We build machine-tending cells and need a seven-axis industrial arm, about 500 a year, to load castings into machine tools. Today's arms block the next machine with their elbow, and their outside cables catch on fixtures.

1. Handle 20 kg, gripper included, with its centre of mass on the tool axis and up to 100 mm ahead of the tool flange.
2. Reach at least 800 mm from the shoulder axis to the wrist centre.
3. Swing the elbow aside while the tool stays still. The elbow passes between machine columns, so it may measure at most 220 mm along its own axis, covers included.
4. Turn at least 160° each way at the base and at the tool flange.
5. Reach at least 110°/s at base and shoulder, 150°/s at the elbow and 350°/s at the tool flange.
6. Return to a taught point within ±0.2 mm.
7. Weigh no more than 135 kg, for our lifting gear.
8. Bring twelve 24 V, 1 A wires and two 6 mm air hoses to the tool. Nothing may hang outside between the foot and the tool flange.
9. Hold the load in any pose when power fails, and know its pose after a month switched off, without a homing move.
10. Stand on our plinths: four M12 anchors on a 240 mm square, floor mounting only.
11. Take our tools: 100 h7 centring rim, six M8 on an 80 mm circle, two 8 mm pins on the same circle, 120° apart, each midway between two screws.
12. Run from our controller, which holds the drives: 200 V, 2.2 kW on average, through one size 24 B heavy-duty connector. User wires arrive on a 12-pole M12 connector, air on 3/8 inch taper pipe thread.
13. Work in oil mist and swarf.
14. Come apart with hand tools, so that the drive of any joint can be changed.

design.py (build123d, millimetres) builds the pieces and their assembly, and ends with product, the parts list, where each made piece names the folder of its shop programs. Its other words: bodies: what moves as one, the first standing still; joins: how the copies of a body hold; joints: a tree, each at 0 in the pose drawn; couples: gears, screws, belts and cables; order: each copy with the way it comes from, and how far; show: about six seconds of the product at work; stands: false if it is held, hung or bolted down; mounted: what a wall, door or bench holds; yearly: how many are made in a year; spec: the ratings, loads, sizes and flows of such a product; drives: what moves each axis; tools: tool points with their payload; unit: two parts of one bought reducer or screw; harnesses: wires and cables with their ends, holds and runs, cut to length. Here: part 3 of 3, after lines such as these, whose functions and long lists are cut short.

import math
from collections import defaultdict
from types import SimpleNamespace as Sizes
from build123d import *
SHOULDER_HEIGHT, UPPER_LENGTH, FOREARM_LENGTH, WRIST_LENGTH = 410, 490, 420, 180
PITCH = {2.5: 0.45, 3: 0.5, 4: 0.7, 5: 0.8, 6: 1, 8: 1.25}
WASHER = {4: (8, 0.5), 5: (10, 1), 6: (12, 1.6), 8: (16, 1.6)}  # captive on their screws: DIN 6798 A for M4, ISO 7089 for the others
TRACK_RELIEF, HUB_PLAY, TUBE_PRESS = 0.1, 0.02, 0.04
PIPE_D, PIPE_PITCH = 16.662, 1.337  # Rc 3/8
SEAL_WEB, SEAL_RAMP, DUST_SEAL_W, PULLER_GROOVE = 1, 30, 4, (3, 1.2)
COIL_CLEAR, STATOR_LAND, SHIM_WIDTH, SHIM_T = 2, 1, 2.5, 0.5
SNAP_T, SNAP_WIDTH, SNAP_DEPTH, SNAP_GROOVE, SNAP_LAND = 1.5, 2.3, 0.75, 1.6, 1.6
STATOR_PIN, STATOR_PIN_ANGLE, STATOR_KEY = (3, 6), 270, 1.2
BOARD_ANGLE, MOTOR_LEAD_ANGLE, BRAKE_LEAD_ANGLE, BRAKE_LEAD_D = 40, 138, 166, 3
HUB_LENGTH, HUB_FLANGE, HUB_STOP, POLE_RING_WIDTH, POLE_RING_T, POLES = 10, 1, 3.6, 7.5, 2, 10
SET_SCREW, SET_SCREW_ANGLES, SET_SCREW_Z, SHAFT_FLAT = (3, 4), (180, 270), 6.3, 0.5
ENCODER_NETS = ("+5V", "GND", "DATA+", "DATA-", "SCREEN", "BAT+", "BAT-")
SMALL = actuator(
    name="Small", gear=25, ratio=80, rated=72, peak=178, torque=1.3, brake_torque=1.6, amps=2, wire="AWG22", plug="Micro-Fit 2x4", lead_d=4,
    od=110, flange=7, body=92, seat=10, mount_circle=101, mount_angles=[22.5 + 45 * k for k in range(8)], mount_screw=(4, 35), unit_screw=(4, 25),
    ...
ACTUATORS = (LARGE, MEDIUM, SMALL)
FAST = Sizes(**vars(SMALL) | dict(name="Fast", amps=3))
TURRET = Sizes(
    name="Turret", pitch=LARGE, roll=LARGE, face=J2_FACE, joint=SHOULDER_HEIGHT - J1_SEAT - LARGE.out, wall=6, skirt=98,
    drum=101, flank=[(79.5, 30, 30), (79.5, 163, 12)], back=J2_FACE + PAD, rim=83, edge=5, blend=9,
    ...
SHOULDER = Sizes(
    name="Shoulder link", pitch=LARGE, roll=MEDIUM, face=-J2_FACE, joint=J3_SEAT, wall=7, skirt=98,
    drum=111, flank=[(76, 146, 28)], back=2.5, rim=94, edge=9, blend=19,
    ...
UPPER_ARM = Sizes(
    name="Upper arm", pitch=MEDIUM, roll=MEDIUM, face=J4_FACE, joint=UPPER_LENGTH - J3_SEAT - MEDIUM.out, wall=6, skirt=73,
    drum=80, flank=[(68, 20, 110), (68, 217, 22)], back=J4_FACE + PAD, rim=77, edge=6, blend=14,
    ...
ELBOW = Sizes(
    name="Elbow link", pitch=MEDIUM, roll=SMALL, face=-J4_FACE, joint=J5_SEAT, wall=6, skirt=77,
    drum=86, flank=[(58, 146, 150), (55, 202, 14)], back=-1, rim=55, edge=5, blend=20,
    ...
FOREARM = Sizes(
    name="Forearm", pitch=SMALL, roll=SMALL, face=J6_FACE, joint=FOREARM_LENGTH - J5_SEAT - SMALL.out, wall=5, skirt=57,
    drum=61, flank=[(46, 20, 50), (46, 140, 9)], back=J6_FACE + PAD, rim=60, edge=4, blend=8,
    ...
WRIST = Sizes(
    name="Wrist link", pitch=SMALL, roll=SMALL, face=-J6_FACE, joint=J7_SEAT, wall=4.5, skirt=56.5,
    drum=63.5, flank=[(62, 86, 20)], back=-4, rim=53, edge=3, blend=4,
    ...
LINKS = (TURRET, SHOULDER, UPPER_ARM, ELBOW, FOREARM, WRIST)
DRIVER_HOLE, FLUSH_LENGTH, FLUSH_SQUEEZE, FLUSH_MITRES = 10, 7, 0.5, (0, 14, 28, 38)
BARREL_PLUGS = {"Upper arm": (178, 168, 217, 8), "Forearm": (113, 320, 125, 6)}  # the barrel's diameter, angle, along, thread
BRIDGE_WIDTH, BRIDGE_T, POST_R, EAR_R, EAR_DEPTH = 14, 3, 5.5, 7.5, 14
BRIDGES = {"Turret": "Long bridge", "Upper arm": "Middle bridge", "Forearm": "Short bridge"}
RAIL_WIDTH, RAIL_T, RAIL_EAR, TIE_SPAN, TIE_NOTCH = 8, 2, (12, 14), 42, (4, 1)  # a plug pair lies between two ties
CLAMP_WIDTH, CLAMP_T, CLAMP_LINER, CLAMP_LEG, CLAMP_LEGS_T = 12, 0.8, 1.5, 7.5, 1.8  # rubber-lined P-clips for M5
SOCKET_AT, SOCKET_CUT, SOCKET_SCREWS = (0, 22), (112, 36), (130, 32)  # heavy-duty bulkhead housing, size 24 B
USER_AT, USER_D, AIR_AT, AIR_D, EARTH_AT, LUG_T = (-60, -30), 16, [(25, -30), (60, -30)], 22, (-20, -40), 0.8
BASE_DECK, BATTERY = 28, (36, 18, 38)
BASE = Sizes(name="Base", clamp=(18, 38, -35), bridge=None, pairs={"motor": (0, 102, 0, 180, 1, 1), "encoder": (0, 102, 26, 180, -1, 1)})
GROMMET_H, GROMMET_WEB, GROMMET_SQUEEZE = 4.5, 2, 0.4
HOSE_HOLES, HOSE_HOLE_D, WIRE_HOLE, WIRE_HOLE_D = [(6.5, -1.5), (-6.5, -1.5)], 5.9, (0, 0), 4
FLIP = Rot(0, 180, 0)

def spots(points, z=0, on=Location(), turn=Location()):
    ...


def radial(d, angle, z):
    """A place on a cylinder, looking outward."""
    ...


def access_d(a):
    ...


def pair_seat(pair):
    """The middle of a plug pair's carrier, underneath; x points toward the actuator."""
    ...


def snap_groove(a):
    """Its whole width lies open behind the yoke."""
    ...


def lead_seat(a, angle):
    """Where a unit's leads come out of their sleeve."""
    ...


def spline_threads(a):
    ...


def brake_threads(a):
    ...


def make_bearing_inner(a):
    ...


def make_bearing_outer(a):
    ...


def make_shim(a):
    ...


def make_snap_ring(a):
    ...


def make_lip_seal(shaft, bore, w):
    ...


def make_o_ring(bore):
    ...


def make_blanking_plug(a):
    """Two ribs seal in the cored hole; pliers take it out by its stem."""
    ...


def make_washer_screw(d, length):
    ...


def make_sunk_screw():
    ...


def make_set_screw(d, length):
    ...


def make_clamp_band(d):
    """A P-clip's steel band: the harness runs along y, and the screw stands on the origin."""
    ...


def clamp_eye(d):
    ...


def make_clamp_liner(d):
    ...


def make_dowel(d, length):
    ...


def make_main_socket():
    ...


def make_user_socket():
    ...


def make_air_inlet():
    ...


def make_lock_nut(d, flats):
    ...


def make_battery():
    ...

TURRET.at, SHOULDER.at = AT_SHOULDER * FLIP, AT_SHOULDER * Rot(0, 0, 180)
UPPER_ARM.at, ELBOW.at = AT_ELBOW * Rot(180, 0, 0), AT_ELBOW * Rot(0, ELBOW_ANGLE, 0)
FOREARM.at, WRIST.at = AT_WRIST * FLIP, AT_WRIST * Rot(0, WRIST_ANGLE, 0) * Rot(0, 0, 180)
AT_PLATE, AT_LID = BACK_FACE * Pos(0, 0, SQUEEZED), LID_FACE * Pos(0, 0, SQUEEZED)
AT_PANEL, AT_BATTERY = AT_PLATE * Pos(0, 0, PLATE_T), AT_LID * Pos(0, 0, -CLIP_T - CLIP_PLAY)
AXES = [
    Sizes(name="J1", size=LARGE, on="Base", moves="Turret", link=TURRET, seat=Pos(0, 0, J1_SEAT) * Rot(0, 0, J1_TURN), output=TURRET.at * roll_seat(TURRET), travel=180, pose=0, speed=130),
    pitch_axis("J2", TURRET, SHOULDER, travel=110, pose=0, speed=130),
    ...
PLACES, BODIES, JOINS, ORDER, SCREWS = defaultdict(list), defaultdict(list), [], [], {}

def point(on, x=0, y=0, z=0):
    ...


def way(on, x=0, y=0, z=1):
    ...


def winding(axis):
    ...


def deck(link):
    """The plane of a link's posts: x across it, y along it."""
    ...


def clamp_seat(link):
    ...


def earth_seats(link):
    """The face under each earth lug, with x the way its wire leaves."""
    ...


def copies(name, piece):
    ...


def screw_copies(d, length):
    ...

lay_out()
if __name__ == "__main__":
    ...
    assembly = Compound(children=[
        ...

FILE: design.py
        *copies("Small rear bearing outer", make_bearing_outer(SMALL)),  # Small rear bearing outer
        *copies("Small rear bearing inner", make_bearing_inner(SMALL)),  # Small rear bearing inner
        *copies("Small shim", make_shim(SMALL)),  # Small shim
        *copies("Small snap ring", make_snap_ring(SMALL)),  # Small snap ring
        *copies("Small oil seal", make_lip_seal(SMALL.track, SMALL.seal_d, SMALL.seal_w)),  # Small oil seal
        *copies("Small dust seal", make_lip_seal(SMALL.hub_seat - HUB_PLAY, SMALL.brake_bore, DUST_SEAL_W)),  # Small dust seal
        *copies("Small blanking plug", make_blanking_plug(SMALL)),  # Small blanking plug
        *copies("Small O-ring", make_o_ring(SMALL.o_ring)),  # Small O-ring
        *copies("Small output O-ring", make_o_ring(SMALL.output_o_ring)),  # Small output O-ring
        *copies("Small dowel", make_dowel(*SMALL.dowel)),  # Small dowel
        *copies("Small frame dowel", make_dowel(SMALL.dowel[0], 12)),  # Small frame dowel
        *copies("Main socket", make_main_socket()),  # Main socket
        *copies("User socket", make_user_socket()),  # User socket
        *copies("Socket nut", make_lock_nut(USER_D, 19)),  # Socket nut
        *copies("Air inlet", make_air_inlet()),  # Air inlet
        *copies("Inlet nut", make_lock_nut(AIR_D, 26)),  # Inlet nut
        *copies("Battery", make_battery()),  # Battery
        *copies("Sunk screw", make_sunk_screw()),  # Sunk screw
        *copies("Set screw", make_set_screw(*SET_SCREW)),  # Set screw

        *copies("Ring plug", make_set_screw(8, 8)),  # Ring plug
        *copies("Screw plug M8", make_set_screw(8, 8)),  # Screw plug M8
        *copies("Screw plug M6", make_set_screw(6, 6)),  # Screw plug M6
        *copies("Stator pin", make_dowel(*STATOR_PIN)),  # Stator pin
        *copies("Clamp band 13", make_clamp_band(13)),  # Clamp band 13
        *copies("Clamp liner 13", make_clamp_liner(13)),  # Clamp liner 13
        *copies("Clamp band 14", make_clamp_band(14)),  # Clamp band 14
        *copies("Clamp liner 14", make_clamp_liner(14)),  # Clamp liner 14
        *copies("Clamp band 15", make_clamp_band(15)),  # Clamp band 15
        *copies("Clamp liner 15", make_clamp_liner(15)),  # Clamp liner 15
        *copies("Clamp band 16", make_clamp_band(16)),  # Clamp band 16
        *copies("Clamp liner 16", make_clamp_liner(16)),  # Clamp liner 16
        *copies("Clamp band 17", make_clamp_band(17)),  # Clamp band 17
        *copies("Clamp liner 17", make_clamp_liner(17)),  # Clamp liner 17
        *copies("Clamp band 18", make_clamp_band(18)),  # Clamp band 18
        *copies("Clamp liner 18", make_clamp_liner(18)),  # Clamp liner 18
        *copies("Earth screw M4x8", make_washer_screw(4, 8)),  # Earth screw M4x8
        *copies("Washer screw M5x20", make_washer_screw(5, 20)),  # Washer screw M5x20
        *copies("Washer screw M6x25", make_washer_screw(6, 25)),  # Washer screw M6x25
        *copies("Washer screw M8x35", make_washer_screw(8, 35)),  # Washer screw M8x35
        *screw_copies(2.5, 6),  # Screw M2.5x6
        *screw_copies(3, 8),  # Screw M3x8
        *screw_copies(3, 10),  # Screw M3x10
        *screw_copies(3, 12),  # Screw M3x12
        *screw_copies(4, 8),  # Screw M4x8
        *screw_copies(4, 10),  # Screw M4x10
        *screw_copies(4, 12),  # Screw M4x12
        *screw_copies(4, 16),  # Screw M4x16
        *screw_copies(4, 25),  # Screw M4x25
        *screw_copies(4, 35),  # Screw M4x35
        *screw_copies(4, 40),  # Screw M4x40
        *screw_copies(5, 10),  # Screw M5x10
        *screw_copies(5, 16),  # Screw M5x16
        *screw_copies(5, 30),  # Screw M5x30
        *screw_copies(5, 40),  # Screw M5x40
        *screw_copies(6, 16),  # Screw M6x16
        *screw_copies(6, 40),  # Screw M6x40
        *screw_copies(6, 55),  # Screw M6x55
    ])


# ================================================================ parts list
WHITE, BLUE = "#e6e9e4 paint", "#123c96 paint"
PLATED = ((6, 16), (4, 10), (4, 8))  # screws that lie open on the base


def pieces():
    listed = {}

    def made(name, material, finish):
        listed[name] = {"folder": name.lower().replace(" ", "_"), "material": material, "finish": finish}

    def bought(name, what, material, finish, grams, threads=()):
        listed[name] = {"bought": what, "material": material, "finish": finish, "grams": grams, **({"threads": list(threads)} if threads else {})}

    def thread(on, d, depth, pitch=None, male=False):
        return {"male": male, "d": d, "pitch": pitch or PITCH[d], "from": point(on), "to": point(on, z=-depth)}

    made("Base", "cast iron", WHITE)
    made("J1 ring", "cast iron", WHITE)
    for link in LINKS:
        made(link.name, "ductile iron" if link is TURRET else "aluminium A356", WHITE)
        made(link.name + " cover", "aluminium A356", BLUE)
        made(link.name + " gasket", "rubber NBR", "black rubber")
    made("Connector plate", "mild steel S235", "zinc steel")
    made("Battery lid", "stainless steel 304", "stainless steel")
    made("Battery clip", "stainless spring steel 301", "stainless steel")
    listed["Battery clip"]["flexible"] = True
    made("Front plate", "mild steel S235", WHITE)
    made("Front gasket", "rubber NBR", "black rubber")
    for name in BRIDGES.values():
        made(name, "structural steel S355", "zinc steel")
    made("Plug rail", "mild steel S235", "zinc steel")
    made("Trunk bracket", "mild steel S235", "zinc steel")
    made("Tool grommet", "rubber NBR", "black rubber")
    for mitre in FLUSH_MITRES:
        made(f"Flush plug {mitre}", "rubber NBR", WHITE.replace("paint", "plastic"))
    made("Plate gasket", "rubber NBR", "black rubber")
    made("Lid gasket", "rubber NBR", "black rubber")
    made("Tool flange", "steel C45", "yellow zinc steel")
    made("Nose ring", "aluminium 6061-T6", WHITE)
    made("Encoder board", "FR4", "green")
    made("Socket gasket", "foam", "black rubber")
    for a in (*ACTUATORS, FAST):
        motor = f"frameless servo motor {a.stator} x {a.stack}, 200 V, {a.torque} N m, {a.amps} A, winding potted in epoxy, class F, tested at 1.5 kV"
        bought(f"{a.name} stator", motor, "laminated silicon steel and copper, potted", "copper", a.grams["stator"])
        bought(f"{a.name} magnet ring", motor, "steel ring with neodymium magnets", "nickel", a.grams["rotor"])
    for a in ACTUATORS:
        n, g = a.name, a.grams
        made(f"{n} frame", "cast iron", "cast iron")
        made(f"{n} shaft", "alloy steel 42CrMo4", "ground steel")
        made(f"{n} yoke", "steel C45", "blackened steel")
        made(f"{n} output cover", "steel C45", "blackened steel")
        made(f"{n} guard tube", "stainless steel 304", "stainless steel")
        made(f"{n} tube bush", "PA6", "white plastic")
        made(f"{n} encoder hub", "free-cutting steel 11SMnPb30", "blackened steel")
        made(f"{n} encoder cap", "PBT-GF30 V0", "black plastic")
        reducer = f"strain wave reducer, short hat unit {a.gear} built to order, with crossed roller output bearing, {a.ratio} to 1, {a.peak} N m peak"
        brake = f"hollow spring-applied brake {a.brake_torque} N m, within 30%, 24 V"
        bought(f"{n} flexspline", reducer, "alloy steel", "grey steel", g["flexspline"])
        bought(f"{n} circular spline", reducer, "bearing steel", "bright steel", g["spline"],
               [thread(at, d, depth) for points, d, depth in spline_threads(a) for at in spots(points, a.face)])
        bought(f"{n} wave generator", reducer, "alloy steel", "bright steel", g["wave"])
        bought(f"{n} brake body", brake, "steel", "zinc steel", g["brake"], [thread(at, d, depth) for places, d, depth in brake_threads(a) for at in places])
        bought(f"{n} brake coil", brake, "copper, potted", "copper", g["coil"])
        bought(f"{n} brake disc", brake, "steel with friction lining", "dark grey paint", g["disc"])
        bought(f"{n} pole ring", f"encoder ring magnet {a.hub_d + 2 * POLE_RING_WIDTH:g} x {a.hub_d} x {POLE_RING_T}, {POLES} poles on its face, sinusoidal, 0.8 T",
               "plastic-bonded neodymium", "black plastic", g["poles"])
        for end, kind in (("front", "open"), ("rear", "sealed")):
            for ring in ("outer", "inner"):
                bought(f"{n} {end} bearing {ring}", f"{kind} ball bearing {a.bearing}, {a.journal} x {a.bearing_d} x {a.bearing_w}, clearance C3", "bearing steel", "ground steel", g[ring])
        bought(f"{n} shim", f"shim ring for the outer ring of bearing {a.bearing}, {SHIM_T} thick, graded in steps of 0.01", "spring steel", "bright steel", round(a.bearing_d / 38, 1))
        bought(f"{n} snap ring", f"plain shaft snap ring {a.yoke_seat} x {SNAP_T}, for a groove {snap_groove(a)[0]} x {SNAP_GROOVE}", "spring steel", "blackened steel", g["snap"])
        listed[f"{n} snap ring"]["flexible"] = True
        bought(f"{n} dust seal", f"rotary shaft seal {a.hub_seat} x {a.brake_bore} x {DUST_SEAL_W}, FKM with a dry-running PTFE lip", "rubber FKM", "black rubber", round(a.hub_seat / 7))
        bought(f"{n} oil seal", f"rotary shaft seal {a.journal} x {a.seal_d} x {a.seal_w}, FKM", "rubber FKM", "black rubber", round(a.journal * a.seal_w / 25))
        bought(f"{n} blanking plug", f"ribbed blanking plug for a {access_d(a):g} mm hole", "rubber NBR", "light grey rubber", round(access_d(a) ** 2 / 180, 1))
        listed[f"{n} O-ring"] = {"bought": f"ORING {a.o_ring}x1"}
        listed[f"{n} output O-ring"] = {"bought": f"ORING {a.output_o_ring}x1"}
        listed[f"{n} dowel"] = {"bought": "ISO2338 {}x{}".format(*a.dowel)}
        listed[f"{n} frame dowel"] = {"bought": f"ISO2338 {a.dowel[0]}x12"}
    bought("Main socket", "low heavy-duty bulkhead socket 24 B with its gasket, two leading earth contacts, three 12-pole crimp modules 250 V 10 A and three 17-pole signal modules", "aluminium and polycarbonate", "grey paint", 330)
    bought("User socket", "circular connector M12 A, 12 pins, panel, 30 V, 1.5 A", "brass", "nickel", 22, [thread(Location(), USER_D, 10, 1.5, True)])
    bought("Socket nut", "hex lock nut M16x1.5", "brass", "nickel", 3, [thread(Pos(0, 0, 3), USER_D, 3, 1.5)])
    bought("Air inlet", "bulkhead push-in fitting M22x1, Rc 3/8 to 6 mm hose", "brass", "nickel", 60,
           [thread(Pos(0, 0, 12), PIPE_D, 10, PIPE_PITCH), thread(Location(), AIR_D, 11, 1, True)])
    bought("Inlet nut", "hex lock nut M22x1", "brass", "nickel", 5, [thread(Pos(0, 0, 3), AIR_D, 3, 1)])
    bought("Battery", "primary encoder back-up battery pack 3.6 V, fused, with socket", "sleeved cells", "purple plastic", 55)
    listed["Sunk screw"] = {"bought": "ISO10642 M3x16"}
    listed["Set screw"] = {"bought": "ISO4026 M{}x{}".format(*SET_SCREW)}
    listed["Ring plug"] = {"bought": "ISO4026 M8x8", "finish": "zinc steel"}
    for *_, d in BARREL_PLUGS.values():
        listed[f"Screw plug M{d}"] = {"bought": f"ISO4026 M{d}x{d}", "finish": "zinc steel"}
    listed["Stator pin"] = {"bought": "ISO2338 {}x{}".format(*STATOR_PIN)}
    for size in sorted({link.clamp[0] for link in LINKS}):
        clip = f"cushioned harness clamp DIN 3016, {size} x {CLAMP_WIDTH}"
        bought(f"Clamp band {size}", clip, "zinc steel", "zinc steel", round(3 + size / 4, 1))
        bought(f"Clamp liner {size}", clip, "rubber NBR", "black rubber", round(size / 9, 1))
        listed[f"Clamp liner {size}"]["flexible"] = True
    for name, (d, length) in SCREWS.items():
        if name.startswith("Screw"):
            listed[name] = {"bought": f"ISO4762 M{d}x{length}", "finish": "zinc steel" if (d, length) in PLATED else "blackened steel"}
        else:
            grade, washer, finish = ("8.8", "toothed", "zinc steel") if name.startswith("Earth") else ("12.9", "hardened", "blackened steel")
            bought(name, f"socket cap screw M{d}x{length}, class {grade}, with captive {washer} washer", "alloy steel", finish, round(d * d * (length + 3.5 * d) / 185, 1),
                   [thread(Location(), d, length - WASHER[d][1], male=True)])
    return listed


# ================================================================ wiring
# Rails, all from the controller through the main socket: for each motor three phases at 200 V from its own drive (8, 4, 2 or, at J7, 3 A) and an earth;
# for each brake a switched 24 V pair (0.9 A at most); for each encoder 5 V, 0.15 A, and an RS-485 pair to its drive, each pair in a screen; their drain wires share one contact.
# The fuses are in the controller. The stop buttons must make the drives bring the arm to rest; after a set delay, whether it rests or not, the controller's contactors cut the drives and the 24 V, so that the brakes close.
# While the 5 V is off, the battery in the base keeps the seven turn counters running on 8 microamps each. Twelve user wires (24 V, 1 A) and two hoses run to the tool.
# The castings are earthed from the socket's leading contacts, by a strap over each joint. All single wires are insulated for 600 V.
# The trunk is made for torsion: loose fine-stranded single wires, 2 mm pairs with served screens and the two hoses, greased, with no common jacket and no ties from clamp to clamp.
# Its braid is slack and held at one end only, so each wire twists by itself. Each clamp is closed with the joint before it at mid travel, so that the twist is the same each way.
# Curls at J1, J4 and J6, a dip into the shoulder's pocket for J3 and a full turn in the elbow link for J5 give it the length; at J3 and J5 it turns onto the axis well ahead of the bore.
# Each plug pair is tied down on both sides.
# Over J7 the user's wires have a sleeve, which the flange's grommet holds; the hoses turn in the grommet and hang in a loop.
def harnesses():
    listed = []

    def harness(name, after):
        listed.append({"name": name, "after": after, "ends": {}, "holds": {}, "runs": [], "wires": [], "cables": []})
        return Sizes(**listed[-1])

    def run(of, first, last, *bends, **cover):
        outer = first if last == "Base" else last
        via = [first, FREE[outer], *LEAD.get(outer, bends), last]
        of.runs.append({"via": via, **cover} if cover else via)

    def end(by, on, **more):
        return {"by": by, "at": point(on), "out": way(on), "row": way(on, 1, 0, 0), **more}

    def contacts(by, copy, on, count, columns, pitch):
        rows = math.ceil(count / columns)
        return end(by, on, pins={str(k + 1): point(on, (k % columns - (columns - 1) / 2) * pitch, (k // columns - (rows - 1) / 2) * pitch) for k in range(count)}) | {"on": copy}

    def lug(copy, on, **more):
        return {"on": copy, "by": "ring M4", "at": point(on), "out": way(on, 1, 0, 0), "row": way(on), **more}

    def behind(at, depth):
        return AT_PANEL * Pos(*at, -depth) * FLIP

    def plug_pair(axis, link, unit, kind, leads):
        """Joins an actuator's own leads to the trunk where a hand reaches them, between two ties."""
        name, carrier = axis.name + unit, link.carriers[list(link.pairs).index(unit)]
        top = deck(link) * pair_seat(link.pairs[unit]) * Pos(0, 0, BRIDGE_T if link.bridge else RAIL_T)
        on = top * radial(0, 0, PLUG_HEIGHT[kind] / 2 + 0.1) * Rot(0, 0, 90)
        arm.ends[name + "plug"] = end(kind, on * FLIP, body=link.name, mates=f"{leads.name}.socket")
        leads.ends["socket"] = end(kind, on, body=link.name, mates=f"Arm.{name}plug")
        arm.holds[name + "tie"] = {"tie": carrier, "at": point(on, z=-TIE_SPAN / 2), "along": way(on)}
        leads.holds["tie"] = {"tie": carrier, "at": point(on, z=TIE_SPAN / 2), "along": way(on), "after": "Tool grommet-1"}
        arm.runs.append([name + "tie", TIE_SPAN / 2 - PLUG_LENGTH[kind], name + "plug"])
        leads.runs.append(["socket", TIE_SPAN / 2 - PLUG_LENGTH[kind], "tie"])

    arm, links, strap = harness("Arm", AXES[-1].dowel), (BASE, *LINKS), "AWG16 PTFE flex 600 V green-yellow"
    for link in links:
        eye, onward = clamp_seat(link) * clamp_eye(link.clamp[0]), -1 if link.bridge or link is BASE else 1
        arm.holds[link.name] = {"by": link.clip[1], "at": point(eye), "along": way(eye, 0, onward, 0), "after": link.closed[0]}
        for name, sense, on in list(zip((" earth in", " earth on"), (1, -1), earth_seats(link)))[link is BASE:]:
            arm.ends[link.name + name] = lug(link.name + "-1", on, after=link.earth_screws[0])
            run(arm, link.name, link.name + name, point(eye, math.copysign(10, (eye.inverse() * on).position.X), 20 * sense * onward))
    for name, across, count, columns, pitch in (("power", 34, 36, 6, 4), ("brakes", 0, 14, 4, 3), ("signals", -34, 35, 6, 3)):
        arm.ends[name] = contacts("spring", "Main socket-1", behind((SOCKET_AT[0] + across, SOCKET_AT[1]), 14), count, columns, pitch)  # crimp contacts in six modules
        run(arm, name, "Base", cover="ties")
    arm.wires += [["PE", f"{before.name} earth on.1", f"{link.name} earth in.1", strap] for before, link in zip(links, LINKS)]
    for name, across, after, ring in (("Base", -1, BASE.earth_screws[0], lug("Base-1", earth_seats(BASE)[0])),
                                      ("Panel", 1, "Main socket-1", lug("Connector plate-1", AT_PLATE * Pos(*EARTH_AT) * FLIP * Rot(0, 0, 90)))):
        bond = harness(name + " earth", after)
        bond.ends["frame"] = contacts("ferrule", "Main socket-1", behind((SOCKET_AT[0] + across * FRAME_EARTH[0], SOCKET_AT[1] + FRAME_EARTH[1]), 14), 1, 1, 0)
        bond.ends[name + " lug"] = ring
        run(bond, "frame", name + " lug")
        bond.wires.append(["PE", "frame.1", name + " lug.1", strap])
    arm.ends["user"] = contacts("solder", "User socket-1", behind(USER_AT, 10), 12, 4, 2)
    run(arm, "user", "Base", cover="ties")
    arm.ends["battery"] = end("JST PHD 2x7", AT_BATTERY * Pos(0, 0, -BATTERY[2]) * Rot(0, 0, 90) * FLIP) | {"on": "Battery-1"}
    run(arm, "battery", "Base", cover="ties")
    for k, (axis, link) in enumerate(zip(AXES, links)):
        a, name, seat = winding(axis), axis.name, axis.seat
        leads = harness(name + " leads", axis.cap)
        plug_pair(axis, link, "motor", a.plug, leads)
        run(arm, link.name, name + "motortie")
        phases = [(name + "U", "red", a.amps), (name + "V", "white", a.amps), (name + "W", "black", a.amps), ("PE", "green-yellow", 0)]
        leads.ends[name + "motor"] = contacts("lead", axis.stator, seat * lead_seat(a, MOTOR_LEAD_ANGLE), len(phases), 3, a.lead_d / 4)
        leads.ends[name + "brake"] = contacts("lead", axis.brake, seat * lead_seat(a, BRAKE_LEAD_ANGLE), 2, 2, 1)
        for unit in ("motor", "brake"):
            run(leads, "tie", name + unit, cover="sleeve")
        for pin, (net, colour, amps) in enumerate(phases, 1):
            wire = f"{a.wire} PTFE flex 600 V {colour}"
            arm.wires.append([net, f"power.{5 * k + pin}", f"{name}motorplug.{pin}", wire, amps])
            leads.wires.append([net, f"socket.{pin}", f"{name}motor.{pin}", wire, amps])
        for pin, (pole, colour) in enumerate((("+", "yellow"), ("-", "blue")), 1):
            net, wire = f"{name}BRAKE{pole}", f"AWG26 PTFE flex 600 V {colour}"
            arm.wires.append([net, f"brakes.{2 * k + pin}", f"{name}motorplug.{6 + pin}", wire, 0.9])
            leads.wires.append([net, f"socket.{6 + pin}", f"{name}brake.{pin}", wire, 0.9])
        cores = [[net, str(pin), str(pin), colour, 0.15 if pin < 3 else 0.02 if pin < 5 else 0] for pin, (net, colour) in enumerate(zip(ENCODER_NETS, ENCODER_COLOURS), 1)]
        board, encoder = {"board": axis.board, "ref": "J1", "out": way(seat, z=-1)}, name + "encoder"
        if "encoder" in link.pairs:  # no hand reaches this board once it is built in: its lead is plugged on the bench
            lead = harness(name + " encoder lead", axis.cap)
            plug_pair(axis, link, "encoder", "JST SM 7", lead)
            run(arm, link.name, encoder + "tie")
            lead.ends[encoder] = board
            run(lead, "tie", encoder)
            lead.cables.append({"kind": "6x0.08 screened twisted pair cable", "d": 3.4, "from": "socket", "to": encoder, "cores": cores})
            encoder += "plug"
        else:
            arm.ends[encoder] = board
            run(arm, link.name, encoder)
        for source, first, some in (("signals", 5 * k, cores[:2]), ("signals", 5 * k + 2, cores[2:5]), ("battery", 2 * k, cores[5:])):
            arm.cables.append({"kind": "2x0.08 screened twisted pair PTFE torsion robot cable", "d": 2, "from": source, "to": encoder,
                               "cores": [[net, str(first + n), *rest] for n, (net, _, *rest) in enumerate(some, 1)]})
        if axis.link:
            run(arm, link.name, axis.moves, cover="grey braid")
    face = WRIST.at * Pos(0, 0, WRIST_LENGTH)
    arm.holds["flange"] = {"by": "Tool grommet-1", "at": point(face, *WIRE_HOLE, -GROMMET_WEB / 2), "along": way(face), "after": "Tool grommet-1"}
    arm.holds["sleeve"] = {"at": point(face, *WIRE_HOLE, SLEEVE_OUT), "along": way(face)}
    arm.ends["tool"] = end("open", face * Pos(*WIRE_HOLE, TOOL_LEADS) * FLIP, body="Tool flange")
    run(arm, WRIST.name, "flange", cover="sleeve")
    run(arm, "flange", "sleeve", cover="sleeve")
    run(arm, "sleeve", "tool")
    arm.wires += [[f"USER{pin}", f"user.{pin}", f"tool.{pin}", "AWG26 PTFE flex 600 V " + ("red", "white", "orange")[pin % 3], 1] for pin in range(1, 13)]
    for k, (inlet, hose) in enumerate(zip(AIR_AT, HOSE_ENDS), 1):
        arm.ends[f"air{k}"] = end("fitting", behind(inlet, 20)) | {"on": f"Air inlet-{k}"}
        arm.ends[f"hose{k}"] = end("open", face * Pos(*hose) * Rot(-HOSE_LEAN, 0, 0), body="Tool flange")
        run(arm, f"air{k}", "Base")
        run(arm, WRIST.name, f"hose{k}")
        arm.cables.append({"kind": f"PU hose 6x4 {('red', 'black')[k - 1]}", "d": 6, "from": f"air{k}", "to": f"hose{k}"})
    return listed


def over(axis, before, after=()):
    """The trunk's way from clamp to clamp through an actuator; 'before' and 'after' are (y, z) in the two links."""
    inner = next((link for link in LINKS if link.name == axis.on), None)
    bore = [point(axis.seat, z=z) for z in (axis.size.rear + 2, 0, axis.size.out)]
    return [*[point(inner.at, 0, *p) for p in before], *bore, *[point(axis.link.at, 0, *p) for p in after]]


def on_deck(link, *points):
    return [point(deck(link), *p) for p in points]


def to_flange(x, y):
    """A tool lead's way from the wrist's clamp through J7, in line with its hole in the grommet."""
    return on_deck(WRIST, (-24 - x, 65 + y / 2, 4 + y / 2), (-12 - x, 71 + y, -25)) + [point(AXES[6].seat, x, y, z) for z in (SMALL.rear + 2, 0, SMALL.out)]


SLEEVE_OUT, TOOL_LEADS, HOSE_LEAN, HOSE_ENDS, FRAME_EARTH = 20, 185, 12, [(5, -84, 40), (-5, -84, 40)], (50, -10)
HOSE_LOOP = [(0, -3), (0, 10), (0.05, 125), (0.45, 175), (0.85, 125)]  # the share of the way from the grommet to the hose's end, and the depth below the flange
ENCODER_COLOURS = ("red", "black", "blue", "white", "grey", "orange", "brown")
PLUG_HEIGHT = {"Mini-Fit 2x4": 9.6, "Micro-Fit 2x4": 6.9, "JST SM 7": 6.5}
PLUG_LENGTH = {"Mini-Fit 2x4": 11, "Micro-Fit 2x4": 8, "JST SM 7": 12}
LEAD = {
    "Turret": on_deck(BASE, (55, 20, 8), (25, 55, 8), (-5, 35, 18)) + over(AXES[0], [], [(22, 143), (66, 128)]),
    "Shoulder link": over(AXES[1], [(96, 50), (90, 12)], [(104, 12), (110, 45)]),
    "Upper arm": on_deck(SHOULDER, (0, 118, -2), (14, 138, -25), (22, 130, -52), (14, 110, -68), (-8, 115, -71), (-8, 150, -77), (0, 185, -86)) + over(AXES[2], [], [(22, 136), (62, 112)]),
    "Elbow link": over(AXES[3], [(87, 42), (80, 10)]) + on_deck(ELBOW, (-14, -6, 8), (-16, -28, 11), (8, -39, 11), (32, -27, 11), (40, 0, 11), (34, 30, 11)),
    "Forearm": on_deck(ELBOW, (31, 100, 9), (28, 140, 14), (0, 160, 12), (-32, 142, -6), (-32, 104, -28), (-6, 92, -41), (6, 120, -43), (3, 160, -45)) + over(AXES[4], [], [(10, 108), (52, 84)]),
    "Wrist link": over(AXES[5], [(73, 25), (66, 6)]) + on_deck(WRIST, (12, -2, 1), (20, -18, 4), (4, -33, 4), (-20, -28, 4), (-32, -8, 5), (-30, 18, 7)),
    "flange": to_flange(*WIRE_HOLE),
    **{f"hose{k}": to_flange(x, y) + [point(WRIST.at, x + share * (u - x), y + share * (v - y), WRIST_LENGTH + z) for share, z in HOSE_LOOP]
       for k, ((x, y), (u, v, _)) in enumerate(zip(HOSE_HOLES, HOSE_ENDS), 1)},
    "J2motor": on_deck(TURRET, (48, -36, 6), (64, -15, 5), (58, 28, 8)), "J2brake": on_deck(TURRET, (48, -35, 9), (60, -10, 9)),
    "J4motor": on_deck(UPPER_ARM, (37, -39, 7), (51, -15, 7), (44, 22, 6)), "J4brake": on_deck(UPPER_ARM, (35, -36, 7), (45, -12, 6)),
    "J6motor": on_deck(FOREARM, (27, -33, 4), (38, -15, 4), (34, 15, 6)), "J6brake": on_deck(FOREARM, (27, -33, 6), (35, -12, 6))}
# Free lengths: from the panel to the base's clamp, from clamp to clamp over each joint, from a clamp to the lugs and ties beside it, and of the actuators' own leads.
FREE = {"power": 200, "brakes": 210, "signals": 220, "user": 240, "battery": 200, "air1": 190, "air2": 190, "Panel lug": 100, "Base lug": 150,
        "Turret": 540, "Shoulder link": 365, "Upper arm": 510, "Elbow link": 360, "Forearm": 570, "Wrist link": 310,
        "flange": 186, "sleeve": SLEEVE_OUT + GROMMET_WEB / 2, "tool": TOOL_LEADS - SLEEVE_OUT, "hose1": 545, "hose2": 545,
        "Turret earth in": 75, "Shoulder link earth in": 70, "Upper arm earth in": 75, "Elbow link earth in": 46, "Forearm earth in": 52, "Wrist link earth in": 50,
        "Base earth on": 110, "Turret earth on": 80, "Shoulder link earth on": 60, "Upper arm earth on": 80, "Elbow link earth on": 70, "Forearm earth on": 70,
        "J1motortie": 165, "J1motor": 115, "J1brake": 140, "J1encoder": 160, "J1encodertie": 165,
        "J2motortie": 87, "J2motor": 140, "J2brake": 95, "J2encoder": 95,
        "J3motortie": 100, "J3motor": 85, "J3brake": 90, "J3encoder": 80, "J3encodertie": 90,
        "J4motortie": 64, "J4motor": 120, "J4brake": 85, "J4encoder": 75,
        "J5motortie": 75, "J5motor": 60, "J5brake": 60, "J5encoder": 165,
        "J6motortie": 50, "J6motor": 92, "J6brake": 70, "J6encoder": 60,
        "J7motortie": 38, "J7motor": 55, "J7brake": 65, "J7encoder": 110}

product = {
    "name": "Seven-axis industrial arm, 20 kg",
    "yearly": 500,
    "pieces": pieces(),
    "bodies": dict(BODIES),
    "joins": JOINS,
    "joints": [joint for axis in AXES for joint in (
        {"name": axis.name, "type": "hinge", "on": axis.on, "moves": axis.moves, "at": point(axis.seat, z=axis.size.flange + axis.size.ring / 2), "axis": way(axis.seat),
         "range": [-axis.travel - axis.pose, axis.travel - axis.pose]},
        {"name": axis.name + " rotor", "type": "hinge", "on": axis.on, "moves": axis.name + " rotor", "at": point(axis.seat, z=axis.size.flange), "axis": way(axis.seat)})],
    # With the flexspline held, the circular spline turns with the motor, once in ratio + 1 turns.
    "couples": [{"follows": axis.name + " rotor", "drive": axis.name, "ratio": axis.size.ratio + 1, "between": [axis.wave, axis.spline], "unit": True} for axis in AXES],
    "drives": [{"joint": axis.name, "by": [axis.stator, axis.magnets], "rated": axis.size.rated, "peak": axis.size.peak, "speed": axis.speed, "brake": True} for axis in AXES],
    "tools": [{"on": "Tool flange-1", "at": point(WRIST.at, z=WRIST_LENGTH), "payload_kg": 20}],
    "harnesses": harnesses(),
    "order": ORDER,
    "show": [{"move": dict(zip([axis.name for axis in AXES], angles)), "seconds": seconds} for angles, seconds in (
        ((-60, -45, 0, -55, 0, -10, 90), 1.3), ((-20, -10, 0, -70, 0, -40, 0), 0.9), ((50, 15, 75, -75, -80, 70, -90), 1.3),
        ((125, -40, 20, -55, -15, -15, -170), 1.3), ((0, 0, 0, 0, 0, 0, 0), 1.6))],
    "stands": False,
    "mounted": ["Base-1"],
    "spec": {"grams": 120000, "volts": 200, "watts": 2200, "mates": [["Tool flange-1", "PCD 80"]], "loads": [{"on": "Tool flange-1", "newtons": 200, "way": [0, 0, -1]}]},
}
